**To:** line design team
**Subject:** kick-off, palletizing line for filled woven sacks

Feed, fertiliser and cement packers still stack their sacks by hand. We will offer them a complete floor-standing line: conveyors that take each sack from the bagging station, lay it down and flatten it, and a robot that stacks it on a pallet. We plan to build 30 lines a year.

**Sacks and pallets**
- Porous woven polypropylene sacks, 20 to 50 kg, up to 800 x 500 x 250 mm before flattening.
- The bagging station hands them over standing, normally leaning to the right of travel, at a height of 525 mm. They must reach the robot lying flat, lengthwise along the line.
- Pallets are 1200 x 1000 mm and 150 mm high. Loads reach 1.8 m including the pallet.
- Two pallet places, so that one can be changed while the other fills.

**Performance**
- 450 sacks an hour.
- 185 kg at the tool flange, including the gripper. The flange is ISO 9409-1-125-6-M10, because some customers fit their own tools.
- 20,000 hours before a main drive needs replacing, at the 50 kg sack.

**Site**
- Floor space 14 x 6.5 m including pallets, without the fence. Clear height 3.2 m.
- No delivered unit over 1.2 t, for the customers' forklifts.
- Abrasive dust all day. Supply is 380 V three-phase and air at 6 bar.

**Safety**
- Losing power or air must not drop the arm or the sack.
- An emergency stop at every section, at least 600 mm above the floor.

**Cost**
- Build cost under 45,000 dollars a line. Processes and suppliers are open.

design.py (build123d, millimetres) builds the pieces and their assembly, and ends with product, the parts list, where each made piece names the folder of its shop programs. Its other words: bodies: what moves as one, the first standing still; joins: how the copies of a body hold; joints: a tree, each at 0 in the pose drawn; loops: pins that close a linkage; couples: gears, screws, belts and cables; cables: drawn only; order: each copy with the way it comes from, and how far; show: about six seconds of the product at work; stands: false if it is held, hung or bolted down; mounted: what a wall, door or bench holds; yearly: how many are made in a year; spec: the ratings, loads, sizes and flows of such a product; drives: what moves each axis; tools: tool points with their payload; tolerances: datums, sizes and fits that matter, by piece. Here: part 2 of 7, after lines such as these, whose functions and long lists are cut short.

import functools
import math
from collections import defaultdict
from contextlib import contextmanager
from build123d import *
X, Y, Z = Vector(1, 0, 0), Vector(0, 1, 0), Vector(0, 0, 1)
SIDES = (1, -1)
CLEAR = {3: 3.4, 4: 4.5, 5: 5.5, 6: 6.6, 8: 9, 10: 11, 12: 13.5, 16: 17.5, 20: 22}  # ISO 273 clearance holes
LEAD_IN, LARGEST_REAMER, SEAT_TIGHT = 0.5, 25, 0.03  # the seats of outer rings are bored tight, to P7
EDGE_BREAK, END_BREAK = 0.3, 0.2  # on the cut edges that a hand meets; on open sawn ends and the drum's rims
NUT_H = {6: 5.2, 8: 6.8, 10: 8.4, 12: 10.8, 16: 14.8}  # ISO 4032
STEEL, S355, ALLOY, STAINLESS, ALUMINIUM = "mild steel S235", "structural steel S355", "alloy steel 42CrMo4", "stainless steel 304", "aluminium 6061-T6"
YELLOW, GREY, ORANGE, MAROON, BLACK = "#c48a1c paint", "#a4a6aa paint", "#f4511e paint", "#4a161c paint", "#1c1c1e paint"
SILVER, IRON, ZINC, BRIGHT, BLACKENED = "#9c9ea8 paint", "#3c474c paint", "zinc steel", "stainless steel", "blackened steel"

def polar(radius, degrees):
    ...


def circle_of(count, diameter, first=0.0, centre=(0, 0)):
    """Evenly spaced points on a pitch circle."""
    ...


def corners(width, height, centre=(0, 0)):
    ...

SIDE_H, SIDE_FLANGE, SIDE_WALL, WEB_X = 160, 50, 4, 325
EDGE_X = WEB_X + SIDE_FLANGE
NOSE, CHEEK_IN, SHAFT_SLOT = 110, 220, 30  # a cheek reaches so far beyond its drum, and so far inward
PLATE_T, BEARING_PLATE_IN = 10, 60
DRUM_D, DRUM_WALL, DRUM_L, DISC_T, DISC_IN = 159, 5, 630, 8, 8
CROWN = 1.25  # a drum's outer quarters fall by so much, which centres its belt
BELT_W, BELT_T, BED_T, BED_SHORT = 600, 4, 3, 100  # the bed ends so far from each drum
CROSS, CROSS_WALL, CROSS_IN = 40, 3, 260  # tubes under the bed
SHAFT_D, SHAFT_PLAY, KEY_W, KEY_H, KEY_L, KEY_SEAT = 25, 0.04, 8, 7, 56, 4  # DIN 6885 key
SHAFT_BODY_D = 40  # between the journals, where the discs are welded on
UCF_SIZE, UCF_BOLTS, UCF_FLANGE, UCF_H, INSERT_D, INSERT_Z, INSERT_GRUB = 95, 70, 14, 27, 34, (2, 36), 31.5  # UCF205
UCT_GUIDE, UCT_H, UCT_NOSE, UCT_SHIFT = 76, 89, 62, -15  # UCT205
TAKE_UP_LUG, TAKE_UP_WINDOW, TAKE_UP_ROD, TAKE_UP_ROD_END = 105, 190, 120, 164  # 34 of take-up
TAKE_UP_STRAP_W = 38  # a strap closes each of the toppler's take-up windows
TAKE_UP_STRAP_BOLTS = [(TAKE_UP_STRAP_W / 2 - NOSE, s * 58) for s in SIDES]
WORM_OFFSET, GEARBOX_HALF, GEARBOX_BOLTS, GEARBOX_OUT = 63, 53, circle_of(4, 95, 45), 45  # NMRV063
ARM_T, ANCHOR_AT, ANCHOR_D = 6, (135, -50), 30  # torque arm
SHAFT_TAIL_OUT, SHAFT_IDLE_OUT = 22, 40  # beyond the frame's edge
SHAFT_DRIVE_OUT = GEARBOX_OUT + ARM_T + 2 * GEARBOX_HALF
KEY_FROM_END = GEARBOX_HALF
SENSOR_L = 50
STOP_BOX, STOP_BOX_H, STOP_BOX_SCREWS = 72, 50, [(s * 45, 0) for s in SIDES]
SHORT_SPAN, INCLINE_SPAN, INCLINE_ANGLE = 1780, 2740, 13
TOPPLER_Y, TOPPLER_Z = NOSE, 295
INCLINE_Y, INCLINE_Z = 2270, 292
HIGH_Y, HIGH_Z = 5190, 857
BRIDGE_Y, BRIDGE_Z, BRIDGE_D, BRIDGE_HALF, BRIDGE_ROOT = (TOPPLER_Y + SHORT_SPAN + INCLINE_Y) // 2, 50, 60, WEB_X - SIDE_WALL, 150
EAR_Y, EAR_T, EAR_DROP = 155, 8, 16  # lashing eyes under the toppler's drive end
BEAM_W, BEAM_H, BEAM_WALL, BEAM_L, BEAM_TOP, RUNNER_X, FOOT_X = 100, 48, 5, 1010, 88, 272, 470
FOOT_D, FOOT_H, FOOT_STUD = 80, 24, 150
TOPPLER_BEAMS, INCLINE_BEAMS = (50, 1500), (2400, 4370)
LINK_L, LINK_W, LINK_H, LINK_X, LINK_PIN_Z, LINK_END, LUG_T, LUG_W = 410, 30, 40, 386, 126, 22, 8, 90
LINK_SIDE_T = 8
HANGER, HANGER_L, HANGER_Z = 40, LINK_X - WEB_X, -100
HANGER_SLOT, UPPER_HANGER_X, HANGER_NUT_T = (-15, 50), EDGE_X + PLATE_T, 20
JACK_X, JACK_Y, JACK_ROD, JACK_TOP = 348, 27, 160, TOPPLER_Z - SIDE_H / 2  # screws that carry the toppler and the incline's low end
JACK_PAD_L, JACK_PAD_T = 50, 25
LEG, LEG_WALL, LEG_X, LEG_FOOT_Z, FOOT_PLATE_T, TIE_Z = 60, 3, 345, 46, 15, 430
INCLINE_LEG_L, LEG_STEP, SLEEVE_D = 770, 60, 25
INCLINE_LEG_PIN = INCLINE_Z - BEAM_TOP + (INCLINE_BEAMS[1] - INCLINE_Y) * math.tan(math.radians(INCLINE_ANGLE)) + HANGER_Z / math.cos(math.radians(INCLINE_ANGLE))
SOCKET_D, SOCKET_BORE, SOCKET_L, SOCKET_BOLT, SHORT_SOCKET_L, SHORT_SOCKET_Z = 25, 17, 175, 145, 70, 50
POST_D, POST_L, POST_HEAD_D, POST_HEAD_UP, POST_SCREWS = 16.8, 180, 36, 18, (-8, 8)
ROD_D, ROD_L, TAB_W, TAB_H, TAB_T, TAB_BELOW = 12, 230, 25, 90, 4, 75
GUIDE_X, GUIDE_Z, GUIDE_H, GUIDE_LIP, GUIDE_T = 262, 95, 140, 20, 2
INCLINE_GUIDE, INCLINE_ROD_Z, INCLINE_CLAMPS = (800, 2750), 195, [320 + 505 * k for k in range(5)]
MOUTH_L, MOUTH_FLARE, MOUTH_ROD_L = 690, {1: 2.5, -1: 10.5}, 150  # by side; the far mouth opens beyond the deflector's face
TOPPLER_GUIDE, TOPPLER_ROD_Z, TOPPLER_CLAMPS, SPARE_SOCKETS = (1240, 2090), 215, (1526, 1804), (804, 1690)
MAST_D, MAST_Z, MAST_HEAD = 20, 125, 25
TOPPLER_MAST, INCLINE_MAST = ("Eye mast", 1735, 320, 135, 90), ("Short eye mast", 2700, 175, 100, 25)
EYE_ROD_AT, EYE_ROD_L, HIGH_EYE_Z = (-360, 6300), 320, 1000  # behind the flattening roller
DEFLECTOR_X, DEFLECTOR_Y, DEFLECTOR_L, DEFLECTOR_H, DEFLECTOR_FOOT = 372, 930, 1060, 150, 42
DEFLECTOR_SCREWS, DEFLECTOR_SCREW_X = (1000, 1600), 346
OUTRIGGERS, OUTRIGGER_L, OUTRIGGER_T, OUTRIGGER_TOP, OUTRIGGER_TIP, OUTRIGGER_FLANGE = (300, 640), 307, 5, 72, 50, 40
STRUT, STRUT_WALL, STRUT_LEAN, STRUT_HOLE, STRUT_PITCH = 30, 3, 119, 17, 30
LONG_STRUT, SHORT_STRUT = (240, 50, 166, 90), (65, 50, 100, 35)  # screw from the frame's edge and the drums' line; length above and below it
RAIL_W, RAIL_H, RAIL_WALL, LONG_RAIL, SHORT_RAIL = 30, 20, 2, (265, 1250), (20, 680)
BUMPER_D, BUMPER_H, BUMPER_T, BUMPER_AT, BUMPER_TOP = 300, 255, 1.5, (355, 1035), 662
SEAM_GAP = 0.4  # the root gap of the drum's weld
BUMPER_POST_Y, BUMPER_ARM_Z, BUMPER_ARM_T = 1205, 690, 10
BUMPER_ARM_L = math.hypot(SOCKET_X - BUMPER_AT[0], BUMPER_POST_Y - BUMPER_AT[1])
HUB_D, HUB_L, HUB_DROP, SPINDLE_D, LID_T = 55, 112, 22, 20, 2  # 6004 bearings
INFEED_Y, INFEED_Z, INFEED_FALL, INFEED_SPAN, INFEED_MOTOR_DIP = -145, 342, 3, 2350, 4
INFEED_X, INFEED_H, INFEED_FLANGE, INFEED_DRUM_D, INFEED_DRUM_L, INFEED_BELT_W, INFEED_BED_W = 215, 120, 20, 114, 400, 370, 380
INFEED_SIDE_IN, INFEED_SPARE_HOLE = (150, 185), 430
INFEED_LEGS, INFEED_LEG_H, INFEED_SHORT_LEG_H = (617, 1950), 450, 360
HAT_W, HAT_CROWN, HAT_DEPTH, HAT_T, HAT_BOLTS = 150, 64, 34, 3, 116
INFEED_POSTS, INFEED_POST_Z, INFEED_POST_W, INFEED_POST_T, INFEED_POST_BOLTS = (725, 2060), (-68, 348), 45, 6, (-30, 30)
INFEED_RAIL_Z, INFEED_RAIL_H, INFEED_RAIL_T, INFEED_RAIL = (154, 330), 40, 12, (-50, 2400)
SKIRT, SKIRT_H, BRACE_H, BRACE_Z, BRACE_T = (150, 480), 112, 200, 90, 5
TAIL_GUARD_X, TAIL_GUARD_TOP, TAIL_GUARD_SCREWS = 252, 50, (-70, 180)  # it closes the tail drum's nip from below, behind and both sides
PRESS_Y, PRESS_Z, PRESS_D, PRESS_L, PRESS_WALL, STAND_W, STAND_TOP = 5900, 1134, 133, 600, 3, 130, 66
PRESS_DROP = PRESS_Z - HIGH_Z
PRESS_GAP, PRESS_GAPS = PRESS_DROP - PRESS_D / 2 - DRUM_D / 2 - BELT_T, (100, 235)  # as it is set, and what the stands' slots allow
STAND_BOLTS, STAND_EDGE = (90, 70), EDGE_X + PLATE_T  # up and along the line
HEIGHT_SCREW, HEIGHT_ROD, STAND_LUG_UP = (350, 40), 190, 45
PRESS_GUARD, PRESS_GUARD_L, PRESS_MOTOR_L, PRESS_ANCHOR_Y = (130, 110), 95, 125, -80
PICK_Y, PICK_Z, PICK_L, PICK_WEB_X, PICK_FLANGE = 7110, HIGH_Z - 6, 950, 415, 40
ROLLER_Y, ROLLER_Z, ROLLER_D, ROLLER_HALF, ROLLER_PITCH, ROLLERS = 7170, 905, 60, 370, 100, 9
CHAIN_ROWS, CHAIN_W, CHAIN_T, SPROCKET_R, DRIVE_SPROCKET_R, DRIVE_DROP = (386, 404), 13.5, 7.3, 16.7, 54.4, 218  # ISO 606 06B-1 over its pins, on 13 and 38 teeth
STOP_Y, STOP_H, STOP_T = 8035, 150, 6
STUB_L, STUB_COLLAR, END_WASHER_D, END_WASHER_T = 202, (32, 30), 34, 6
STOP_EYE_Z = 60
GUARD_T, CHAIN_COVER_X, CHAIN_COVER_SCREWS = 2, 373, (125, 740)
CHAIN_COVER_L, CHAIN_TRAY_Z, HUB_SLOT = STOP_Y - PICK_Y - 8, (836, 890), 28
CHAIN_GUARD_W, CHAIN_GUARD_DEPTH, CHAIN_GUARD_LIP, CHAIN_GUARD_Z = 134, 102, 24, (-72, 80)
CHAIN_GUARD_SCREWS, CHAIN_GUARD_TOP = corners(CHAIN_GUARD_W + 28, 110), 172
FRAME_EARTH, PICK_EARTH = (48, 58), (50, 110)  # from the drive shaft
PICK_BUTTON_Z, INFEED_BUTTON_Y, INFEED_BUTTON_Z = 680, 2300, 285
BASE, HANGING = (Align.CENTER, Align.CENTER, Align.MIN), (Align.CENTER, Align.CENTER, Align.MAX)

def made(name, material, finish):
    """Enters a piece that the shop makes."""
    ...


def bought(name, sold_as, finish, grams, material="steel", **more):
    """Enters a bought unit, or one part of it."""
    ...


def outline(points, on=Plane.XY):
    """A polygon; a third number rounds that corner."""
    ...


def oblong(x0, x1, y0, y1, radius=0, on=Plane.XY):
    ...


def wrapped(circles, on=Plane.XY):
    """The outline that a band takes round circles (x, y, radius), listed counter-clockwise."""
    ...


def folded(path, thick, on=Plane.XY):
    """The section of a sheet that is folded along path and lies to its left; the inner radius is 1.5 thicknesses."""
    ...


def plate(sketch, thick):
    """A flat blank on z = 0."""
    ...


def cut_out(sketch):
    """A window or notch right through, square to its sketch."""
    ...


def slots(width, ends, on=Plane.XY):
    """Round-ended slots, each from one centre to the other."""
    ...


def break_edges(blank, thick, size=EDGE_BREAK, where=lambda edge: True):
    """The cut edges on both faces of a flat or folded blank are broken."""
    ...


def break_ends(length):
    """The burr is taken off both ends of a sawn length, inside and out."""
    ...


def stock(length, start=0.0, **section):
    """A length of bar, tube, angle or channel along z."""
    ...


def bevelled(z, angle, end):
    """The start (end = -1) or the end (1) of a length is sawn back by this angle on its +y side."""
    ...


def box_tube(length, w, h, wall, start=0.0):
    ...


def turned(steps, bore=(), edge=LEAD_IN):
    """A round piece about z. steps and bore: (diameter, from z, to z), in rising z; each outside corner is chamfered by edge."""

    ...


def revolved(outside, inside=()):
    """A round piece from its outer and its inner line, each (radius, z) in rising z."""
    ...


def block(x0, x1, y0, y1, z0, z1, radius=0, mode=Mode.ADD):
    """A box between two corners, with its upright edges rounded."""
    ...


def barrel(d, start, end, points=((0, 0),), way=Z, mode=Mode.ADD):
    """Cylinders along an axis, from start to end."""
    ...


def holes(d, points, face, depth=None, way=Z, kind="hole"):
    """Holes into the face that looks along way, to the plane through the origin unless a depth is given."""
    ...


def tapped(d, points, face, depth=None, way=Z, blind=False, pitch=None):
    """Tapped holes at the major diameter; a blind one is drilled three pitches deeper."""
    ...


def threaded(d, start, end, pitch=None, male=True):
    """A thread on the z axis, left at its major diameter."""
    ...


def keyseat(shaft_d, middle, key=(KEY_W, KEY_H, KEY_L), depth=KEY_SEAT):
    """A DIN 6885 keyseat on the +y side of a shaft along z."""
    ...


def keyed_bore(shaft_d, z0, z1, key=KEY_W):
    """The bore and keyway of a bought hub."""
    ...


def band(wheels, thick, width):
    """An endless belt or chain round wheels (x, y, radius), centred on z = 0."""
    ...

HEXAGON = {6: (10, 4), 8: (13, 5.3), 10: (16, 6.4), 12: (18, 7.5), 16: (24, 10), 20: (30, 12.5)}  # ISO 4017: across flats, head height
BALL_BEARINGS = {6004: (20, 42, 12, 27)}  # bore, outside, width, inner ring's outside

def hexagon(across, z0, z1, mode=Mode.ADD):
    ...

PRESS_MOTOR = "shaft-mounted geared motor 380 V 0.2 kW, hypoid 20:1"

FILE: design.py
@bought("Roller gearmotor", PRESS_MOTOR, "#85888e paint", 7500, "aluminium")
def make_roller_gearmotor():
    """The output lies along z; the motor hangs down along -y, with its torque lug."""
    lug = (PRESS_ANCHOR_Y, -PRESS_DROP)
    with BuildPart() as p:
        barrel(110, 0, 60)
        block(-55, 55, -68, 68, 60, PRESS_MOTOR_L, 30)
        block(-48, 48, -312, -50, 15, 110, 6)
        block(lug[0] - 20, 0, lug[1] - 20, lug[1] + 20, 0, ARM_T, 8)
        block(-48, 0, lug[1] - 20, lug[1] + 20, 0, 15)
        holes(CLEAR[12], [lug], ARM_T)
        holes(45.4, [(0, 0)], 0, PRESS_MOTOR_L - 10, -Z)
        barrel(70.4, 59.9, 90.1, mode=Mode.SUBTRACT)
    return p.part


@bought("Roller gearmotor output", PRESS_MOTOR, BLACKENED, 1400)
def make_roller_gearmotor_output():
    with BuildPart() as p:
        barrel(45, 0, 2 * GEARBOX_HALF)
        barrel(70, 60, 90)
        keyed_bore(SHAFT_D, 0, 2 * GEARBOX_HALF)
    return p.part


def parallel_key(width, height, length):
    with BuildPart() as p:
        extrude(wrapped([(0, s * (length - width) / 2, width / 2) for s in SIDES], Plane.XZ), amount=height, dir=Y)
    return p.part


@bought("Key", "parallel key DIN 6885 A 8x7x56", "steel", 24)
def make_key():
    return parallel_key(KEY_W, KEY_H, KEY_L)


def weld_nut(d, across):
    with BuildPart() as p:
        hexagon(across, 0, NUT_H[d])
        tapped(d, [(0, 0)], NUT_H[d])
    return p.part


@bought("Weld nut M8", "weld nut DIN 929 M8, plain steel", YELLOW, 6, STEEL)
def make_weld_nut_m8():
    return weld_nut(8, 14)


@bought("Weld nut M10", "weld nut DIN 929 M10, plain steel", GREY, 11, STEEL)
def make_weld_nut_m10():
    return weld_nut(10, 17)


@bought("Levelling foot", "bolt-down levelling foot M16, pad 80 with two holes for M8 floor anchors", "#3a3c40 paint", 520)
def make_levelling_foot():
    anchors = [(s * 29, 0) for s in SIDES]
    with BuildPart() as p:
        revolved([(FOOT_D / 2, 0), (FOOT_D / 2, 6), (13, 18), (13, FOOT_H), (8, FOOT_H), (8, FOOT_STUD)])
        holes(18, anchors, FOOT_H, FOOT_H - 7)
        holes(CLEAR[8], anchors, 7)
        threaded(16, FOOT_H, FOOT_STUD)
    return p.part


def conveyor_belt(span, drum_d, width):
    with BuildPart() as p:
        band([(0, 0, drum_d / 2), (span, 0, drum_d / 2)], BELT_T, width)
    return p.part


@bought("Short belt", "PVC-coated fabric conveyor belt 600 x 4, 4060 long, spliced on its frame", "#2c4f45 plastic", 10500, "fabric")
def make_short_belt():
    return conveyor_belt(SHORT_SPAN, DRUM_D, BELT_W)


@bought("Incline belt", "PVC-coated fabric conveyor belt 600 x 4, 5980 long, spliced on its frame", "#1f4036 plastic", 15500, "fabric")
def make_incline_belt():
    return conveyor_belt(INCLINE_SPAN, DRUM_D, BELT_W)


@bought("Infeed belt", "PVC-coated fabric conveyor belt 370 x 4, 5060 long, spliced on its frame", "#3c5654 plastic", 8100, "fabric")
def make_infeed_belt():
    return conveyor_belt(INFEED_SPAN, INFEED_DRUM_D, INFEED_BELT_W)


ROLLER = "conveyor roller 60 x 740 with ball bearings and a sprocket for two 06B-1 chains, 18 apart"


@bought("Pick-up roller", ROLLER, ZINC, 2430)
def make_pick_up_roller():
    with BuildPart() as p:
        barrel(ROLLER_D, -ROLLER_HALF, ROLLER_HALF)
        barrel(26, ROLLER_HALF, PICK_WEB_X - 3)
        for row in CHAIN_ROWS:
            barrel(2 * SPROCKET_R, row - 2.6, row + 2.6)  # teeth
        barrel(15.2, -ROLLER_HALF, PICK_WEB_X, mode=Mode.SUBTRACT)
    return p.part


def roller_axle(half):
    with BuildPart() as p:
        barrel(15, -half, half)
        for s in SIDES:
            tapped(8, [(0, 0)], s * half, 20, Z * s)
    return p.part


@bought("Pick-up roller axle", ROLLER, ZINC, 1130)
def make_pick_up_roller_axle():
    return roller_axle(PICK_WEB_X)


BRIDGE_ROLLER = "idle conveyor roller 60 x 630 with ball bearings and a PVC sleeve"


@bought("Transfer roller", BRIDGE_ROLLER, "#2c4f45 plastic", 1750)
def make_transfer_roller():
    with BuildPart() as p:
        turned([(BRIDGE_D, -DRUM_L / 2, DRUM_L / 2)], [(15.2, -DRUM_L / 2, DRUM_L / 2)], 1.5)
    return p.part


@bought("Transfer roller axle", BRIDGE_ROLLER, ZINC, 870)
def make_transfer_roller_axle():
    return roller_axle(BRIDGE_HALF)


@bought("Roller chain", "roller chain 06B-1, 34 links", BLACKENED, 130)
def make_roller_chain():
    with BuildPart() as p:
        band([(0, 0, SPROCKET_R), (ROLLER_PITCH, 0, SPROCKET_R)], CHAIN_T, CHAIN_W)
    return p.part


@bought("Drive chain", "roller chain 06B-1, 72 links", BLACKENED, 280)
def make_drive_chain():
    with BuildPart() as p:
        band([(0, 0, DRIVE_SPROCKET_R), (DRIVE_DROP, 0, SPROCKET_R)], CHAIN_T, CHAIN_W)
    return p.part


@bought("Drive sprocket", "sprocket 06B-1, 38 teeth, bore 25 with keyway", BLACKENED, 590)
def make_drive_sprocket():
    with BuildPart() as p:
        barrel(2 * DRIVE_SPROCKET_R, -2.6, 2.6)  # teeth
        barrel(49, 0, 26)
        tapped(8, [(0, 15)], -24.5, 13, -Y)
        keyed_bore(SHAFT_D, -3, 26)
    return p.part


@bought("Photo-eye", "photoelectric sensor with background suppression, 24 V PNP, with a clamp for a 12 mm rod", "#d8d8d4 plastic", 140, "ABS")
def make_photo_eye():
    """The rod lies along z, and the lens looks along -y."""
    with BuildPart() as p:
        block(-12, 12, -22, 22, -35, 20, 3)
        barrel(16, -25, -22, [(0, -18)], Y)
        holes(ROD_D, [(0, 0)], 20, 55)
    return p.part


@bought("Stop button", "emergency-stop button, 40 mm red mushroom, latching, two NC contacts 24 V, in an IP65 box with a gland", "#c0281e plastic", 210, "PC")
def make_stop_button():
    """Its gland is on the -y side."""
    half = STOP_BOX / 2
    with BuildPart() as p:
        block(-half, half, -half, half, 0, STOP_BOX_H, 6)
        block(-half - 17, half + 17, -10, 10, 0, 4, 4)
        barrel(24, STOP_BOX_H, STOP_BOX_H + 18)
        revolved([(20, STOP_BOX_H + 18), (20, STOP_BOX_H + 26), (12, STOP_BOX_H + 32)])
        barrel(18, -half - 16, -half, [(0, STOP_BOX_H / 2)], Y)
        holes(CLEAR[6], STOP_BOX_SCREWS, 4)
    return p.part


@bought("End washer", "shaft end washer for M10, 34 x 6", ZINC, 39)
def make_end_washer():
    with BuildPart() as p:
        barrel(END_WASHER_D, 0, END_WASHER_T)
        holes(10.5, [(0, 0)], END_WASHER_T)
    return p.part


def threaded_sensor(front):
    """An M12 barrel, 50 long; z = 0 is the seat of its locknut, and it looks along -z."""
    with BuildPart() as p:
        barrel(12, -front, SENSOR_L - front)
        hexagon(17, 0, 4)
        threaded(12, -front, 0, 1)
    return p.part


OPTICAL_SENSOR = "photoelectric sensor M12 x 1 with background suppression, 24 V PNP, with its locknut"


@bought("Stop eye", OPTICAL_SENSOR, "chrome", 30, "brass")
def make_stop_eye():
    return threaded_sensor(STOP_T - 0.5)


@bought("Earth screw", "earthing screw M6 with a toothed washer and a ring lug", "brass", 6, "brass")
def make_earth_screw():
    with BuildPart() as p:
        barrel(6, -6, 0)
        barrel(12, 0, 2)
        hexagon(HEXAGON[6][0], 2, 6)
        threaded(6, -6, 0)
    return p.part


# ---------------------------------------------------------------- Belt conveyors: frames
def side_channel(span):
    stock(span - 2 * CHEEK_IN, CHEEK_IN, type="channel", w=SIDE_H, h=SIDE_FLANGE, wall=SIDE_WALL)


@made("Short side", STEEL, YELLOW)
def make_short_side():
    with BuildPart() as p:
        side_channel(SHORT_SPAN)
        holes(CLEAR[8], [(DEFLECTOR_SCREW_X - WEB_X, y - TOPPLER_Y) for y in DEFLECTOR_SCREWS], -SIDE_H / 2, SIDE_WALL, -X)
    return p.part


@made("Incline side", STEEL, YELLOW)
def make_incline_side():
    with BuildPart() as p:
        side_channel(INCLINE_SPAN)
    return p.part


def open_slot(width, start, on=Plane.XY):
    """A slot from beyond the edge at x = start to a round end about the origin."""
    slots(width, [((start - width, 0), (0, 0))], on)


@made("Drum cheek", STEEL, YELLOW)
def make_drum_cheek():
    """The slotted end of a side; x runs inward from the drum."""
    half = SIDE_H / 2
    with BuildPart() as p:
        extrude(folded([(-half, SIDE_FLANGE), (-half, 0), (half, 0), (half, SIDE_FLANGE)], SIDE_WALL, Plane.YZ.offset(-NOSE)), amount=NOSE + CHEEK_IN, dir=X)
        slots(SHAFT_SLOT, [((-NOSE - SHAFT_SLOT, 0), (15, 0))])
        break_edges(p.part, SIDE_WALL)
    return p.part


@made("Bearing plate", STEEL, YELLOW)
def make_bearing_plate():
    with BuildPart() as p:
        plate(oblong(-NOSE, BEARING_PLATE_IN, SIDE_WALL - SIDE_H / 2, SIDE_H / 2 - SIDE_WALL), PLATE_T)
        open_slot(SHAFT_SLOT, -NOSE)
        tapped(10, corners(UCF_BOLTS, UCF_BOLTS), PLATE_T)
        tapped(6, [(FRAME_EARTH[0], -FRAME_EARTH[1])], PLATE_T)
    return p.part


def take_up_plate():
    """The bearing unit slides on the edges of the window."""
    plate(oblong(-NOSE, CHEEK_IN, SIDE_WALL - SIDE_H / 2, SIDE_H / 2 - SIDE_WALL), PLATE_T)
    cut_out(oblong(-2 * NOSE, TAKE_UP_WINDOW, -UCT_GUIDE / 2 - 0.4, UCT_GUIDE / 2 + 0.4, 6))


def take_up_lug():
    with BuildPart() as p:
        plate(oblong(-20, 20, -UCT_GUIDE / 2 - 0.4, UCT_GUIDE / 2 + 0.4), PLATE_T)
        holes(CLEAR[16], [(0, 0)], PLATE_T)
    return p.part


@made("Take-up plate", STEEL, YELLOW)
def make_take_up_plate():
    with BuildPart() as p:
        take_up_plate()
        tapped(8, TAKE_UP_STRAP_BOLTS, PLATE_T)
        break_edges(p.part, PLATE_T)
    return p.part


@made("Take-up strap", STEEL, YELLOW)
def make_take_up_strap():
    with BuildPart() as p:
        plate(oblong(-NOSE, TAKE_UP_STRAP_W - NOSE, SIDE_WALL - SIDE_H / 2, SIDE_H / 2 - SIDE_WALL, 3), ARM_T)
        holes(CLEAR[8], TAKE_UP_STRAP_BOLTS, ARM_T)
    return p.part


@made("Lashing eye", STEEL, YELLOW)
def make_lashing_eye():
    with BuildPart() as p:
        plate(outline([(-36, 0), (0, -EAR_DROP - 24, 16), (36, 0)]), EAR_T)
        holes(12, [(0, -EAR_DROP)], EAR_T)
    return p.part


@made("Transfer bracket", STEEL, YELLOW)
def make_transfer_bracket():
    """It lies on the inside of a tail cheek, above the shaft's slot; the roller's axle is at the origin."""
    half = SIDE_H / 2 - SIDE_WALL - BRIDGE_Z
    with BuildPart() as p:
        plate(outline([(-BRIDGE_ROOT, -half), (half, -half, half - 1), (half, half, half - 1), (-BRIDGE_ROOT, half)]), SIDE_WALL)
        holes(CLEAR[8], [(0, 0)], SIDE_WALL)
    return p.part


@made("Take-up lug", STEEL, YELLOW)
def make_take_up_lug():
    return take_up_lug()


@made("Cross tube", STEEL, YELLOW)
def make_cross_tube():
    with BuildPart() as p:
        box_tube(2 * WEB_X, CROSS, CROSS, CROSS_WALL, -WEB_X)
    return p.part


def slider_bed(span, width):
    with BuildPart() as p:
        plate(oblong(-width / 2, width / 2, BED_SHORT - span, -BED_SHORT, 10), BED_T)
        break_edges(p.part, BED_T)
    return p.part


@made("Short bed", STEEL, YELLOW)
def make_short_bed():
    return slider_bed(SHORT_SPAN, DRUM_L)


@made("Incline bed", STEEL, YELLOW)
def make_incline_bed():
    return slider_bed(INCLINE_SPAN, DRUM_L)


def anchor_bar(length):
    with BuildPart() as p:
        stock(length, type="round", d=ANCHOR_D)
        tapped(12, [(0, 0)], length, 24, blind=True)
    return p.part


@made("Torque anchor", STEEL, YELLOW)
def make_torque_anchor():
    return anchor_bar(SIDE_FLANGE - SIDE_WALL + GEARBOX_OUT)


@made("Torque arm", STEEL, ZINC)
def make_torque_arm():
    with BuildPart() as p:
        plate(wrapped([(0, 0, 59), (*ANCHOR_AT, 17)]), ARM_T)
        holes(50, [(0, 0)], ARM_T)
        holes(CLEAR[8], GEARBOX_BOLTS, ARM_T)
        holes(CLEAR[12], [ANCHOR_AT], ARM_T)
    return p.part


@made("Stop button plate", STEEL, YELLOW)
def make_stop_button_plate():
    with BuildPart() as p:
        plate(oblong(-60, 60, SIDE_WALL - SIDE_H / 2, SIDE_H / 2 - SIDE_WALL), PLATE_T)
        tapped(6, STOP_BOX_SCREWS, PLATE_T)
    return p.part


# ---------------------------------------------------------------- Belt conveyors: drums
def drum_tube(d, length):
    """It is turned true and crowned."""
    r, inner, half = d / 2, d / 2 - DRUM_WALL, length / 2
    with BuildPart() as p:
        end = [(r - CROWN - LEAD_IN, -half), (r - CROWN, LEAD_IN - half), (r, -half / 2)]
        mouth = [(inner + LEAD_IN, -half), (inner, LEAD_IN - half)]
        revolved(*[line + [(radius, -z) for radius, z in line[::-1]] for line in (end, mouth)])
    return p.part


def drum_disc(d, wall):
    with BuildPart() as p:
        Cylinder(d / 2 - wall - 0.2, DISC_T, align=BASE)
        holes(SHAFT_BODY_D + 0.3, [(0, 0)], DISC_T)
        holes(DISC_T, [((d / 2 - wall + SHAFT_BODY_D / 2) / 2, 0)], DISC_T)  # vent
    return p.part


def stepped_shaft(start, end, half, driven):
    """Bright bar; the journals blend into it by cones, well away from the discs' welds."""
    journal, body = SHAFT_D / 2, SHAFT_BODY_D / 2
    root = half + body - journal
    with BuildPart() as p:
        revolved([(journal - 1, start), (journal, start + 1), (journal, -root), (body, -half), (body, half), (journal, root), (journal, end - 1), (journal - 1, end)])
        if driven:
            keyseat(SHAFT_D, end - KEY_FROM_END)
    return p.part


def drum_shaft(edge, drum_l, driven):
    start, end = (-edge - SHAFT_IDLE_OUT, edge + SHAFT_DRIVE_OUT) if driven else (-edge - SHAFT_TAIL_OUT, edge + SHAFT_TAIL_OUT)
    return stepped_shaft(start, end, drum_l / 2 - DISC_IN + 5, driven)


@made("Drum tube", STEEL, MAROON)
def make_drum_tube():
    return drum_tube(DRUM_D, DRUM_L)


@made("Drum disc", STEEL, MAROON)
def make_drum_disc():
    return drum_disc(DRUM_D, DRUM_WALL)


@made("Drive shaft", S355, "steel")
def make_drive_shaft():
    return drum_shaft(EDGE_X, DRUM_L, True)


@made("Tail shaft", S355, "steel")
def make_tail_shaft():
    return drum_shaft(EDGE_X, DRUM_L, False)


# ---------------------------------------------------------------- Bases, links and legs
def base_channel(length, start):
    stock(length, start, type="channel", w=BEAM_W, h=BEAM_H, wall=BEAM_WALL)


@made("Base beam", STEEL, YELLOW)
def make_base_beam():
    with BuildPart() as p:
        base_channel(BEAM_L, -BEAM_L / 2)
        holes(CLEAR[16], [(x, s * z) for s in SIDES for x, z in ((0, FOOT_X), (-JACK_Y, JACK_X))], 0, BEAM_WALL, -Y)
        break_ends(p.part)
    return p.part


@made("Toppler runner", STEEL, YELLOW)
def make_toppler_runner():
    with BuildPart() as p:
        base_channel(TOPPLER_BEAMS[1] - TOPPLER_BEAMS[0] - BEAM_W, BEAM_W / 2)
    return p.part


@made("Incline runner", STEEL, YELLOW)
def make_incline_runner():
    with BuildPart() as p:
        base_channel(INCLINE_BEAMS[1] - INCLINE_BEAMS[0] - BEAM_W, BEAM_W / 2)
    return p.part


@made("Link lug", STEEL, YELLOW)
def make_link_lug():
    pin = LINK_PIN_Z - BEAM_TOP
    with BuildPart() as p:
        plate(outline([(-LUG_W / 2, 0), (LUG_W / 2, 0), (20, pin + 26, 20), (-20, pin + 26, 20)]), LUG_T)
        holes(CLEAR[16], [(0, pin)], LUG_T)
    return p.part


@made("Lift link side", STEEL, BLACK)
def make_lift_link_side():
    with BuildPart() as p:
        stock(LINK_L + 2 * LINK_END, -LINK_END, type="rect", w=LINK_SIDE_T, h=LINK_H)
        holes(CLEAR[16], [(0, 0), (0, LINK_L)], LINK_SIDE_T / 2, LINK_SIDE_T, X)
        break_ends(p.part)
    return p.part


@made("Lift link block", STEEL, BLACK)
def make_lift_link_block():
    """Three of them lie between a link's sides; the bolts clamp through the outer two."""
    thick = LINK_W - 2 * LINK_SIDE_T
    with BuildPart() as p:
        stock(2 * LINK_END, -LINK_END, type="rect", w=thick, h=LINK_H)
        holes(CLEAR[16], [(0, 0)], thick / 2, thick, X)
    return p.part


@made("Hanger", STEEL, YELLOW)
def make_hanger():
    with BuildPart() as p:
        stock(HANGER_L, type="rect", w=HANGER, h=HANGER)
        tapped(16, [(0, 0)], HANGER_L, 36, blind=True)
    return p.part


@made("Slotted hanger", STEEL, YELLOW)
def make_slotted_hanger():
    """It lies across both flanges of a side, against the leg; x runs up the incline from the bolt."""
    start, end = HANGER_SLOT[0] - 30, HANGER_SLOT[1] + 30
    with BuildPart() as p:
        plate(outline([(start, HANGER_Z - 30, 15), (end, HANGER_Z - 30, 15), (end, SIDE_H / 2 - 2), (start, SIDE_H / 2 - 2)]), PLATE_T)
        slots(CLEAR[16], [[(x, HANGER_Z) for x in HANGER_SLOT]])
    return p.part


@made("Hanger nut", STEEL, ZINC)
def make_hanger_nut():
    """It bridges the hanger's slot, and the side's flange keeps it from turning."""
    with BuildPart() as p:
        plate(oblong(-25, 25, -19, 19, 3), HANGER_NUT_T)
        tapped(16, [(0, 0)], HANGER_NUT_T)
    return p.part


@made("Jack pad", STEEL, YELLOW)
def make_jack_pad():
    """A wedge under the incline, which gives a height screw a level face to bear on; x runs along the line."""
    slope = math.radians(INCLINE_ANGLE)
    under = lambda x: INCLINE_Z - JACK_TOP + (INCLINE_BEAMS[0] + JACK_Y + x - INCLINE_Y) * math.tan(slope) - SIDE_H / 2 / math.cos(slope)
    half = JACK_PAD_L / 2
    with BuildPart() as p:
        plate(outline([(-half, 0, 3), (half, 0, 3), (half, under(half)), (-half, under(-half))]), JACK_PAD_T)
    return p.part


@made("Incline leg", STEEL, YELLOW)
def make_incline_leg():
    with BuildPart() as p:
        box_tube(INCLINE_LEG_L, LEG, LEG, LEG_WALL)
        holes(SLEEVE_D, [(0, INCLINE_LEG_PIN + LEG_STEP * k) for k in range(3)], LEG / 2, LEG, X)
        break_ends(p.part)
    return p.part


@made("Leg sleeve", STEEL, YELLOW)
def make_leg_sleeve():
    """It keeps the bolt from crushing the leg."""
    with BuildPart() as p:
        stock(LEG, type="tube", d=SLEEVE_D, wall=4)
    return p.part


@made("Tall leg", STEEL, YELLOW)
def make_tall_leg():
    with BuildPart() as p:
        box_tube(HIGH_Z - SIDE_H / 2 - LEG_FOOT_Z - FOOT_PLATE_T, LEG, LEG, LEG_WALL)
        holes(6, [(0, 40)], LEG / 2, LEG_WALL, Y)  # vent
    return p.part


@made("Leg tie", STEEL, YELLOW)
def make_leg_tie():
    with BuildPart() as p:
        box_tube(2 * LEG_X - LEG, CROSS, CROSS, CROSS_WALL, LEG / 2 - LEG_X)
    return p.part


@made("Foot plate", STEEL, YELLOW)
def make_foot_plate():
    with BuildPart() as p:
        plate(oblong(-36, 36, -36, 36, 6), FOOT_PLATE_T)
        tapped(16, [(0, 0)], FOOT_PLATE_T)
    return p.part


# ---------------------------------------------------------------- Guides, clamps and toppling gear
def socket(length, bolt_z):
    wall = (SOCKET_D - SOCKET_BORE) / 2
    with BuildPart() as p:
        box_tube(length, SOCKET_D, SOCKET_D, wall)
        holes(CLEAR[8], [(0, bolt_z)], SOCKET_D / 2, wall, X)
    return p.part


@made("Socket", STEEL, YELLOW)
def make_socket():
    return socket(SOCKET_L, SOCKET_BOLT)


@made("Short socket", STEEL, YELLOW)
def make_short_socket():
    return socket(SHORT_SOCKET_L, SHORT_SOCKET_L / 2)


@made("Rod post", STEEL, ZINC)
def make_rod_post():
    """The rod passes through the origin along x."""
    r, head = POST_D / 2, POST_HEAD_D / 2
    with BuildPart() as p:
        revolved([(r - 1, -POST_L), (r, 1 - POST_L), (r, -42), (head, -14), (head, POST_HEAD_UP - 1), (head - 1, POST_HEAD_UP)])
        holes(ROD_D + 0.2, [(0, 0)], head, POST_HEAD_D, X)
        tapped(6, [(x, 0) for x in POST_SCREWS], POST_HEAD_UP, POST_HEAD_UP - ROD_D / 4)
    return p.part


@made("Guide rod", STAINLESS, BRIGHT)
def make_guide_rod():
    with BuildPart() as p:
        stock(ROD_L, type="round", d=ROD_D)
    return p.part


@made("Guide tab", STAINLESS, BRIGHT)
def make_guide_tab():
    with BuildPart() as p:
        plate(oblong(-TAB_W / 2, TAB_W / 2, -TAB_BELOW, TAB_H - TAB_BELOW, 3), TAB_T)
    return p.part


def guide(ends):
    with BuildPart() as p:
        stock(ends[1] - ends[0], type="angle", w=GUIDE_H, h=GUIDE_LIP, wall=GUIDE_T)
        break_ends(p.part)
    return p.part


@made("Incline guide", STAINLESS, BRIGHT)
def make_incline_guide():
    return guide(INCLINE_GUIDE)


@made("Toppler guide", STAINLESS, BRIGHT)
def make_toppler_guide():
    return guide(TOPPLER_GUIDE)


@made("Guide mouth", STAINLESS, BRIGHT)
def make_guide_mouth():
    """The flared start of an incline guide; both ends are bevelled, so that left and right are alike."""
    with BuildPart() as p:
        stock(MOUTH_L, type="angle", w=GUIDE_H, h=GUIDE_LIP, wall=GUIDE_T)
        bevelled(0, MOUTH_FLARE[-1], -1)
        bevelled(MOUTH_L, MOUTH_FLARE[-1], 1)
        break_ends(p.part)
    return p.part


@made("Mouth rod", STAINLESS, BRIGHT)
def make_mouth_rod():
    with BuildPart() as p:
        stock(MOUTH_ROD_L + ROD_D, -ROD_D, type="round", d=ROD_D)
        bevelled(0, MOUTH_FLARE[-1], -1)
    return p.part


@made("Eye rod", STEEL, YELLOW)
def make_eye_rod():
    with BuildPart() as p:
        stock(EYE_ROD_L, type="round", d=ROD_D)
    return p.part


def eye_mast(length):
    with BuildPart() as p:
        stock(length, type="rect", w=MAST_D, h=MAST_D)
        holes(ROD_D + 0.2, [(0, length - MAST_HEAD)], MAST_D / 2, MAST_D, X)
        tapped(8, [(0, 0)], length, MAST_HEAD - ROD_D / 4)
    return p.part


@made("Eye mast", STAINLESS, BRIGHT)
def make_eye_mast():
    return eye_mast(TOPPLER_MAST[2])


@made("Short eye mast", STAINLESS, BRIGHT)
def make_short_eye_mast():
    return eye_mast(INCLINE_MAST[2])

@made("Deflector", STAINLESS, "#2f3a36 paint")
def make_deflector():
    """Its foot lies on the side's top flange; x runs along the belt."""
    with BuildPart() as p:
        path = [(-GUIDE_LIP - 5, DEFLECTOR_H), (0, DEFLECTOR_H), (0, GUIDE_T), (DEFLECTOR_FOOT, GUIDE_T)]
        extrude(folded(path[::-1], GUIDE_T, Plane.YZ), amount=DEFLECTOR_L, dir=X)
        holes(CLEAR[8], [(DEFLECTOR_Y + DEFLECTOR_L - y, DEFLECTOR_X - DEFLECTOR_SCREW_X) for y in DEFLECTOR_SCREWS], GUIDE_T)
        break_edges(p.part, GUIDE_T)
    return p.part


def strut_screws(strut, count):
    """Where a strut's bolts pass through an outrigger."""
    return [(strut[0] + u, strut[1] + v) for u, v in (polar(-STRUT_PITCH * k, STRUT_LEAN) for k in range(count))]


@made("Outrigger", STEEL, YELLOW)
def make_outrigger():
    """It stands in the xz plane, with its top flange toward +y."""
    low, top = -SIDE_H / 2, OUTRIGGER_TOP
    with BuildPart() as p:
        extrude(folded([(OUTRIGGER_FLANGE, top), (0, top), (0, low)], OUTRIGGER_T, Plane.YZ), amount=OUTRIGGER_L, dir=X)
        block(SIDE_WALL - SIDE_FLANGE, 0, 0, OUTRIGGER_T, low + 14, top - 20)  # its tongue reaches the side's web
        cut_out(outline([(40, low), (OUTRIGGER_L, top - OUTRIGGER_TIP - 20), (OUTRIGGER_L, low)], Plane.XZ))
        cut_out(outline([(45, -38, 5), (235, 22, 4), (45, 30, 5)], Plane.XZ))
        holes(CLEAR[8], strut_screws(LONG_STRUT, 2) + strut_screws(SHORT_STRUT, 1), 0, OUTRIGGER_T, -Y, "drilled")
        break_edges(p.part, OUTRIGGER_T)
    return p.part


@made("Outrigger tie", STEEL, YELLOW)
def make_outrigger_tie():
    with BuildPart() as p:
        box_tube(OUTRIGGERS[1] - OUTRIGGERS[0] - OUTRIGGER_T, RAIL_W, RAIL_W, RAIL_WALL)
    return p.part


def rail_strut(strut, rows):
    with BuildPart() as p:
        stock(strut[2] + strut[3], -strut[3], type="angle", w=STRUT, h=STRUT, wall=STRUT_WALL)
        holes(CLEAR[8], [(STRUT_HOLE, STRUT_PITCH * k) for k in rows], 0, STRUT_WALL, -Y)
        break_ends(p.part)
    return p.part


@made("Long strut", STAINLESS, BRIGHT)
def make_long_strut():
    return rail_strut(LONG_STRUT, range(-2, 2))


@made("Short strut", STAINLESS, BRIGHT)
def make_short_strut():
    return rail_strut(SHORT_STRUT, range(2))


@made("Long rail", STAINLESS, BRIGHT)
def make_long_rail():
    with BuildPart() as p:
        box_tube(LONG_RAIL[1] - LONG_RAIL[0], RAIL_W, RAIL_H, RAIL_WALL)
        break_ends(p.part)
    return p.part


@made("Short rail", STAINLESS, BRIGHT)
def make_short_rail():
    with BuildPart() as p:
        box_tube(SHORT_RAIL[1] - SHORT_RAIL[0], RAIL_W, RAIL_H, RAIL_WALL)
        break_ends(p.part)
    return p.part


@made("Drum post", STEEL, YELLOW)
def make_drum_post():
    """z = 0 is the shoulder that carries the arm."""
    with BuildPart() as p:
        turned([(SOCKET_D, TOPPLER_Z - SIDE_H / 2 - BUMPER_ARM_Z, 0), (13, 0, 4), (16, 4, 40)])
        threaded(16, 4, 40)
    return p.part


@made("Drum arm", STEEL, YELLOW)
def make_drum_arm():
    with BuildPart() as p:
        plate(wrapped([(0, 0, 25), (BUMPER_ARM_L + 45, 0, 25)]), BUMPER_ARM_T)
        holes(16.5, [(0, 0), (BUMPER_ARM_L, 0)], BUMPER_ARM_T)
    return p.part


@made("Drum spindle", STEEL, ZINC)
def make_drum_spindle():
    """z = 0 is the underside of the arm."""
    end = -HUB_DROP - HUB_L
    with BuildPart() as p:
        turned([(26, end - 8, end), (SPINDLE_D - 0.02, end, -1), (13, -1, 4), (16, 4, 30)])
        threaded(16, 4, 30)
    return p.part


@made("Spindle spacer", STEEL, ZINC)
def make_spindle_spacer():
    with BuildPart() as p:
        stock(HUB_DROP, type="tube", d=26, wall=2.5)
    return p.part


@made("Spindle sleeve", STEEL, ZINC)
def make_spindle_sleeve():
    """It lies between the inner rings, so that the nut doesn't clamp through the balls."""
    length = HUB_L - 2 * BALL_BEARINGS[6004][2]
    with BuildPart() as p:
        turned([(26, 0, length)], [(SPINDLE_D + 1, 0, length)], 0.3)
    return p.part


@made("Polished drum hub", STAINLESS, BRIGHT)
def make_polished_drum_hub():
    seat, width = BALL_BEARINGS[6004][1] - SEAT_TIGHT, BALL_BEARINGS[6004][2]
    with BuildPart() as p:
        turned([(HUB_D, 0, HUB_L)], [(seat, 0, width), (37, width, HUB_L - width), (seat, HUB_L - width, HUB_L)])
    return p.part


@made("Polished drum lid", STAINLESS, BRIGHT)
def make_polished_drum_lid():
    with BuildPart() as p:
        Cylinder(BUMPER_D / 2 - BUMPER_T - 0.1, LID_T, align=BASE)
        holes(HUB_D + 0.2, [(0, 0)], LID_T)
        holes(4, [(HUB_D, 0)], LID_T)  # vent
    return p.part


@made("Polished drum", STAINLESS, "chrome")
def make_polished_drum():
    with BuildPart() as p:
        Cylinder(BUMPER_D / 2, BUMPER_H, align=BASE)
        Cylinder(BUMPER_D / 2 - BUMPER_T, BUMPER_H, align=BASE, mode=Mode.SUBTRACT)
        block(0, BUMPER_D, -SEAM_GAP / 2, SEAM_GAP / 2, 0, BUMPER_H, mode=Mode.SUBTRACT)
        break_edges(p.part, BUMPER_T, END_BREAK)
    return p.part


# ---------------------------------------------------------------- Infeed
INFEED_EDGE = INFEED_X + PLATE_T
INFEED_INSIDE = INFEED_X - SIDE_WALL
TAIL_GUARD_HOLES = [(s * (INFEED_X + PLATE_T / 2), y) for s in SIDES for y in TAIL_GUARD_SCREWS]


@made("Infeed side", STEEL, GREY)
def make_infeed_side():
    """z runs from the head drum toward the tail; the flanges point inward."""
    with BuildPart() as p:
        stock(INFEED_SPAN - sum(INFEED_SIDE_IN), INFEED_SIDE_IN[0], type="channel", w=INFEED_H, h=INFEED_FLANGE, wall=SIDE_WALL)
        holes(CLEAR[10], [(0, z + s * HAT_BOLTS / 2) for z in INFEED_LEGS for s in SIDES] + [(x, z) for z in INFEED_POSTS for x in INFEED_POST_BOLTS], 0, SIDE_WALL, -Y)
        holes(CLEAR[8], [(0, INFEED_SPARE_HOLE)], 0, SIDE_WALL, -Y)
    return p.part


@made("Infeed head plate", STEEL, GREY)
def make_infeed_head_plate():
    with BuildPart() as p:
        plate(outline([(-62, -62, 8), (135, -82, 20), (200, -60), (200, 60), (135, 82, 20), (-62, 62, 8)]), PLATE_T)
        open_slot(SHAFT_SLOT, -62)
        tapped(10, corners(UCF_BOLTS, UCF_BOLTS), PLATE_T)
        tapped(6, [(FRAME_EARTH[0], -FRAME_EARTH[1])], PLATE_T)
    return p.part


@made("Infeed take-up plate", STEEL, GREY)
def make_infeed_take_up_plate():
    with BuildPart() as p:
        take_up_plate()
        tapped(6, [(x, PLATE_T / 2) for x in TAIL_GUARD_SCREWS], SIDE_WALL - SIDE_H / 2, 12, -Y, blind=True)
        break_edges(p.part, PLATE_T)
    return p.part


@made("Tail guard", STEEL, GREY)
def make_tail_guard():
    """A trough under the infeed's tail drum, whose lips close on the take-up plates; y runs along the line from the drum."""
    lip, floor = INFEED_EDGE + 2, SIDE_WALL - SIDE_H / 2
    half = [(lip, TAIL_GUARD_TOP), (TAIL_GUARD_X, TAIL_GUARD_TOP), (TAIL_GUARD_X, floor)]
    with BuildPart() as p:
        extrude(folded(half + [(-x, z) for x, z in half[::-1]], GUARD_T, Plane.XZ.offset(NOSE)), amount=NOSE + CHEEK_IN, dir=Y)
        holes(CLEAR[6], TAIL_GUARD_HOLES, floor, GUARD_T)
        break_edges(p.part, GUARD_T)
    return p.part


@made("Tail guard end", STEEL, GREY)
def make_tail_guard_end():
    with BuildPart() as p:
        plate(oblong(-TAIL_GUARD_X - GUARD_T, TAIL_GUARD_X + GUARD_T, SIDE_WALL - SIDE_H / 2 - GUARD_T, TAIL_GUARD_TOP + GUARD_T, 2.5 * GUARD_T), GUARD_T)
        break_edges(p.part, GUARD_T)
    return p.part


@made("Infeed button plate", STEEL, GREY)
def make_infeed_button_plate():
    """It lies across both rails."""
    with BuildPart() as p:
        plate(oblong(-60, 60, INFEED_RAIL_Z[0], INFEED_RAIL_Z[1], 5), PLATE_T)
        tapped(6, [(u, v + INFEED_BUTTON_Z) for u, v in STOP_BOX_SCREWS], PLATE_T)
    return p.part


@made("Infeed button post", STEEL, GREY)
def make_infeed_button_post():
    """It stands on the far side, opposite the rails' last post."""
    stem, low, high = INFEED_POST_W / 2, INFEED_BUTTON_Z - 20, INFEED_BUTTON_Z + 40
    half = [(stem, -INFEED_H / 2, 5), (stem, low, 10), (60, low, 5), (60, high, 10)]
    with BuildPart() as p:
        plate(outline(half + [(-u, v, r) for u, v, r in half[::-1]]), PLATE_T)
        holes(CLEAR[10], [(0, v) for v in INFEED_POST_BOLTS], PLATE_T)
        tapped(6, [(u, v + INFEED_BUTTON_Z) for u, v in STOP_BOX_SCREWS], PLATE_T)
        break_edges(p.part, PLATE_T)
    return p.part


@made("Infeed take-up lug", STEEL, GREY)
def make_infeed_take_up_lug():
    return take_up_lug()


@made("Infeed anchor", STEEL, GREY)
def make_infeed_anchor():
    return anchor_bar(GEARBOX_OUT)


@made("Infeed cross tube", STEEL, GREY)
def make_infeed_cross_tube():
    with BuildPart() as p:
        box_tube(2 * INFEED_INSIDE, CROSS, CROSS, CROSS_WALL, -INFEED_INSIDE)
    return p.part


@made("Infeed bed", STEEL, GREY)
def make_infeed_bed():
    return slider_bed(INFEED_SPAN, INFEED_BED_W)


@made("Infeed drum tube", STEEL, MAROON)
def make_infeed_drum_tube():
    return drum_tube(INFEED_DRUM_D, INFEED_DRUM_L)


@made("Infeed drum disc", STEEL, MAROON)
def make_infeed_drum_disc():
    return drum_disc(INFEED_DRUM_D, DRUM_WALL)


@made("Infeed drive shaft", S355, "steel")
def make_infeed_drive_shaft():
    return drum_shaft(INFEED_EDGE, INFEED_DRUM_L, True)


@made("Infeed tail shaft", S355, "steel")
def make_infeed_tail_shaft():
    return drum_shaft(INFEED_EDGE, INFEED_DRUM_L, False)


def infeed_leg(height):
    """A hat section with slots that set the height; its crown points along +y."""
    a, b, c = HAT_W / 2, HAT_CROWN / 2 - HAT_T, HAT_DEPTH - HAT_T
    with BuildPart() as p:
        extrude(folded([(-a, 0), (-b, 0), (-b, c), (b, c), (b, 0), (a, 0)], HAT_T), amount=height, dir=Z)
        slots(CLEAR[10], [((s * HAT_BOLTS / 2, z), (s * HAT_BOLTS / 2, z + 125)) for s in SIDES for z in (height - 305, height - 150)], Plane.XZ)
        slots(CLEAR[10], [((0, 170), (0, 240))], Plane.XZ)
        break_edges(p.part, HAT_T)
    return p.part


@made("Infeed leg", STEEL, GREY)
def make_infeed_leg():
    return infeed_leg(INFEED_LEG_H)


@made("Infeed short leg", STEEL, GREY)
def make_infeed_short_leg():
    return infeed_leg(INFEED_SHORT_LEG_H)


@made("Infeed foot plate", STEEL, GREY)
def make_infeed_foot_plate():
    with BuildPart() as p:
        plate(oblong(-HAT_W / 2 - 6, HAT_W / 2 + 6, -24, 28, 6), FOOT_PLATE_T)
        tapped(16, [(0, 0)], FOOT_PLATE_T)
    return p.part


@made("Infeed brace", STEEL, BLACK)
def make_infeed_brace():
    """Two crossed diagonals between a pair of legs."""
    w, h, bar = INFEED_X, BRACE_H / 2, 32
    notch = bar / 2 * w / (h - bar / 2)
    with BuildPart() as p:
        plate(outline([(w, h), (0, bar / 2, 20), (-w, h), (-w, h - bar), (-notch, 0, 4), (-w, bar - h), (-w, -h), (0, -bar / 2, 20), (w, -h), (w, bar - h), (notch, 0, 4), (w, h - bar)]), BRACE_T)
        break_edges(p.part, BRACE_T)
    return p.part


@made("Infeed post", S355, GREY)
def make_infeed_post():
    with BuildPart() as p:
        stock(INFEED_POST_Z[1] - INFEED_POST_Z[0], INFEED_POST_Z[0], type="angle", w=20, h=INFEED_POST_W, wall=INFEED_POST_T)
        holes(CLEAR[10], [(INFEED_POST_W - 18, z) for z in (*INFEED_POST_BOLTS, 90)], 0, INFEED_POST_T, -X)
        break_ends(p.part)
    return p.part


@made("Infeed rail", S355, GREY)
def make_infeed_rail():
    with BuildPart() as p:
        stock(INFEED_RAIL[1] - INFEED_RAIL[0], INFEED_RAIL[0], type="rect", w=INFEED_RAIL_T, h=INFEED_RAIL_H)
        break_ends(p.part)
    return p.part


@made("Infeed skirt", STEEL, GREY)
def make_infeed_skirt():
    with BuildPart() as p:
        plate(outline([(SKIRT[0], 0), (SKIRT[1], 0), (SKIRT[1], SKIRT_H, 8), (SKIRT[0], SKIRT_H, 8)]), BED_T)
        break_edges(p.part, BED_T)
    return p.part


# ---------------------------------------------------------------- Flattening roller and pick-up rollers
@made("Roller stand", STEEL, YELLOW)
def make_roller_stand():
    """x points down from the roller's axis. It slides in its slots to set the gap, and takes bearing, guard and torque anchor along."""
    half, (rows, across) = STAND_W / 2, STAND_BOLTS
    top, foot = (PRESS_DROP + s * rows / 2 + gap - PRESS_GAP for s, gap in zip((-1, 1), PRESS_GAPS))
    ear = PRESS_ANCHOR_Y - ANCHOR_D / 2 - 7
    with BuildPart() as p:
        flank = [(PRESS_DROP - 55, -half, 10), (PRESS_DROP - 25, ear, 10), (PRESS_DROP + 25, ear, 10), (PRESS_DROP + 55, -half, 10)]
        plate(outline([(-STAND_TOP, -half, 4), *flank, (foot + 20, -half, 10), (foot + 20, half, 10), (-STAND_TOP, half, 4)]), PLATE_T)
        slots(SHAFT_SLOT, [((-2 * STAND_TOP, 0), (0, 0))])
        slots(CLEAR[12], [((top, s * across / 2), (foot, s * across / 2)) for s in SIDES])
        tapped(10, corners(UCF_BOLTS, UCF_BOLTS), PLATE_T)
        break_edges(p.part, PLATE_T)
    return p.part


@made("Stand seat", STEEL, YELLOW)
def make_stand_seat():
    """It lies between a side's flanges; x points down."""
    with BuildPart() as p:
        plate(oblong(SIDE_WALL - SIDE_H / 2, SIDE_H / 2 - SIDE_WALL, -STAND_W / 2, STAND_W / 2), PLATE_T)
        tapped(12, corners(*STAND_BOLTS), PLATE_T)
    return p.part


@made("Stand lug", STEEL, YELLOW)
def make_stand_lug():
    """It rides between two nuts on the height screw."""
    root = EDGE_X - HEIGHT_SCREW[0]
    with BuildPart() as p:
        plate(outline([(root, -20), (root, 20), (-20, 20, 8), (-20, -20, 8)]), PLATE_T)
        holes(CLEAR[16], [(0, 0)], PLATE_T)
    return p.part


@made("Stand anchor", STEEL, YELLOW)
def make_stand_anchor():
    return anchor_bar(GEARBOX_OUT)


@made("Flattening roller", STAINLESS, BRIGHT)
def make_flattening_roller():
    with BuildPart() as p:
        stock(PRESS_L, -PRESS_L / 2, type="tube", d=PRESS_D, wall=PRESS_WALL)
        break_ends(p.part)
    return p.part


@made("Flattening roller disc", STAINLESS, BRIGHT)
def make_flattening_roller_disc():
    return drum_disc(PRESS_D, PRESS_WALL)


@made("Flattening roller shaft", STAINLESS, BRIGHT)
def make_flattening_roller_shaft():
    return stepped_shaft(-STAND_EDGE - SHAFT_IDLE_OUT, STAND_EDGE + GEARBOX_OUT + 2 * GEARBOX_HALF, EDGE_X - 15, True)


@made("Roller guard", STEEL, "#6f7680 paint")
def make_roller_guard():
    """A hood over the idle bearing; its open side faces up, where the shaft comes in."""
    w, h = (size / 2 for size in PRESS_GUARD)
    with BuildPart() as p:
        extrude(folded([(-w, h), (-w, -h), (w, -h), (w, h)], BED_T), amount=PRESS_GUARD_L, dir=Z)
    return p.part


@made("Pick-up side", STEEL, YELLOW)
def make_pick_up_side():
    """The axles' holes are there both ways up, so that left and right are alike."""
    with BuildPart() as p:
        stock(PICK_L, type="channel", w=SIDE_H, h=PICK_FLANGE, wall=SIDE_WALL)
        holes(CLEAR[8], [(s * (ROLLER_Z - PICK_Z), ROLLER_Y - PICK_Y + ROLLER_PITCH * k) for s in SIDES for k in range(ROLLERS)], 0, SIDE_WALL, -Y)
        holes(CLEAR[6], [(PICK_FLANGE / 2, z) for z in CHAIN_COVER_SCREWS], -SIDE_H / 2, SIDE_WALL, -X)
        break_ends(p.part)
    return p.part


@made("Pick-up cross tube", STEEL, YELLOW)
def make_pick_up_cross_tube():
    with BuildPart() as p:
        box_tube(2 * PICK_WEB_X, LEG, LEG, LEG_WALL, -PICK_WEB_X)
        holes(6, [(0, 0)], LEG / 2, LEG_WALL, Y)  # vent
    return p.part


@made("Sack stop", STEEL, YELLOW)
def make_sack_stop():
    half = PICK_WEB_X + PICK_FLANGE - 8
    with BuildPart() as p:
        plate(outline([(-half, 0), (half, 0), (half - 50, STOP_H, 10), (50 - half, STOP_H, 10)]), STOP_T)
        tapped(12, [(0, STOP_EYE_Z)], STOP_T, pitch=1)
        break_edges(p.part, STOP_T)
    return p.part


@made("Pick-up motor plate", STEEL, YELLOW)
def make_pick_up_motor_plate():
    with BuildPart() as p:
        half, low, top = CHAIN_GUARD_W / 2 + CHAIN_GUARD_LIP + 2, CHAIN_GUARD_Z[0], PICK_Z + SIDE_H / 2 - ROLLER_Z + DRIVE_DROP
        side = [(half, low, 8), (half, CHAIN_GUARD_Z[1], 20), (70, top, 8)]
        plate(outline(side + [(-u, v, r) for u, v, r in side[::-1]]), ARM_T)
        tapped(6, CHAIN_GUARD_SCREWS + [PICK_EARTH], ARM_T)
        holes(50, [(0, 0)], ARM_T)
        holes(30, [(0, DRIVE_DROP)], ARM_T)  # for the key that turns the axle's screw
        holes(CLEAR[8], GEARBOX_BOLTS, ARM_T)
        break_edges(p.part, ARM_T)
    return p.part


@made("Chain guard", STEEL, YELLOW)
def make_chain_guard():
    """A hat over the drive chain; its crown points along +y, and its flanks step round the side and the tray."""
    a, b, drive_z = CHAIN_GUARD_W / 2 + CHAIN_GUARD_LIP, CHAIN_GUARD_W / 2, ROLLER_Z - DRIVE_DROP
    path = [(-a, 0), (-b, 0), (-b, CHAIN_GUARD_DEPTH), (b, CHAIN_GUARD_DEPTH), (b, 0), (a, 0)]
    with BuildPart() as p:
        extrude(folded(path, GUARD_T, Plane.XY.offset(CHAIN_GUARD_Z[0])), amount=CHAIN_GUARD_TOP - CHAIN_GUARD_Z[0], dir=Z)
        for depth, z in ((PICK_FLANGE, CHAIN_GUARD_Z[1]), (PICK_WEB_X + PICK_FLANGE - CHAIN_COVER_X, CHAIN_TRAY_Z[0] - drive_z - 2)):
            block(-a, a, -1, depth + 1, z, CHAIN_GUARD_TOP, mode=Mode.SUBTRACT)
        holes(CLEAR[6], CHAIN_GUARD_SCREWS, GUARD_T, way=Y)
        break_edges(p.part, GUARD_T)
    return p.part


@made("Chain guard floor", STEEL, YELLOW)
def make_chain_guard_floor():
    b = CHAIN_GUARD_W / 2
    with BuildPart() as p:
        plate(outline([(-b, 1), (b, 1), (b, CHAIN_GUARD_DEPTH, 2 * GUARD_T), (-b, CHAIN_GUARD_DEPTH, 2 * GUARD_T)]), GUARD_T)
    return p.part


@made("Chain tray", STEEL, YELLOW)
def make_chain_tray():
    """It closes the rollers' chains from below, and lets the drive chain through; y runs along the side."""
    low, high = CHAIN_TRAY_Z
    last = ROLLER_Y - PICK_Y + ROLLER_PITCH * (ROLLERS - 1)
    with BuildPart() as p:
        extrude(folded([(-PICK_WEB_X, low), (-CHAIN_COVER_X, low), (-CHAIN_COVER_X, high)], GUARD_T, Plane.XZ), amount=CHAIN_COVER_L, dir=Y)
        block(-PICK_WEB_X, -CHAIN_COVER_X, last - 46, CHAIN_COVER_L, low, low + 12, mode=Mode.SUBTRACT)
        break_edges(p.part, GUARD_T)
    return p.part


@made("Chain cover", STEEL, YELLOW)
def make_chain_cover():
    """It lies over the rollers' chains, and its skirt drops between their hubs to the tray; y runs along the side."""
    top, skirt = PICK_Z + SIDE_H / 2, -CHAIN_COVER_X - GUARD_T
    hubs = [ROLLER_Y - PICK_Y + ROLLER_PITCH * k for k in range(ROLLERS)]
    with BuildPart() as p:
        extrude(folded([(-PICK_WEB_X - PICK_FLANGE, top), (skirt, top), (skirt, CHAIN_TRAY_Z[1] + 1)], GUARD_T, Plane.XZ), amount=CHAIN_COVER_L, dir=Y)
        slots(HUB_SLOT, [((y, CHAIN_TRAY_Z[0]), (y, ROLLER_Z)) for y in hubs], Plane.YZ)
        holes(CLEAR[6], [(-PICK_WEB_X - PICK_FLANGE / 2, y) for y in CHAIN_COVER_SCREWS], top + GUARD_T, GUARD_T)
        break_edges(p.part, GUARD_T)
    return p.part


@made("Stub shaft", S355, "steel")
def make_stub_shaft():
    """z = 0 is the gearbox's outer face. A screw in the end draws the collar against the hollow shaft."""
    (collar_d, collar_l), inner = STUB_COLLAR, 2 * GEARBOX_HALF
    with BuildPart() as p:
        turned([(SHAFT_D, 1, inner), (collar_d, inner, inner + collar_l), (SHAFT_D, inner + collar_l, STUB_L)])
        tapped(10, [(0, 0)], 1, 24, -Z, blind=True)
        keyseat(SHAFT_D, KEY_FROM_END)
        keyseat(SHAFT_D, STUB_L - KEY_L / 2 - 4)
    return p.part


# ---------------------------------------------------------------- Bought units of the robot
def servo_bolts(size, centre=(0, 0)):
    return circle_of(4, size[3], 45, centre)


def servo_plugs(size, length):
    """The mouths of its power plug and its encoder plug, on the +x side."""
    return [(size[0] / 2 + 28, 0, z) for z in (-0.62 * length, 22 - length)]


def servo_case(size, length):
    """The flange's face is z = 0; stator, brake and encoder lie behind it."""
    flange, thick, pilot, _, screw, shaft, *_ = size
    a, b = flange / 2, flange * 0.2
    with BuildPart() as p:
        block(-a, a, -a, a, -thick, 0, 6)
        barrel(pilot, 0, 3)
        body = [(a, -b), (a, b), (b, a), (-b, a), (-a, b), (-a, -b), (-b, -a), (b, -a)]
        extrude(outline(body, Plane.XY.offset(-thick)), amount=length - thick - 44, dir=-Z)
        barrel(0.8 * flange, -length, 44 - length)
        for (x, y, z), d in zip(servo_plugs(size, length), (0.27 * flange, 0.2 * flange)):
            barrel(d, 0.3 * flange, x, [(y, z)], X)
        holes(CLEAR[screw], servo_bolts(size), 0, thick)
        barrel(0.5 * flange + 0.4, -0.6 * length - 0.1, 0.1 - 2 * thick, mode=Mode.SUBTRACT)
        barrel(shaft + 0.2, -2 * thick, 3, mode=Mode.SUBTRACT)
    return p.part
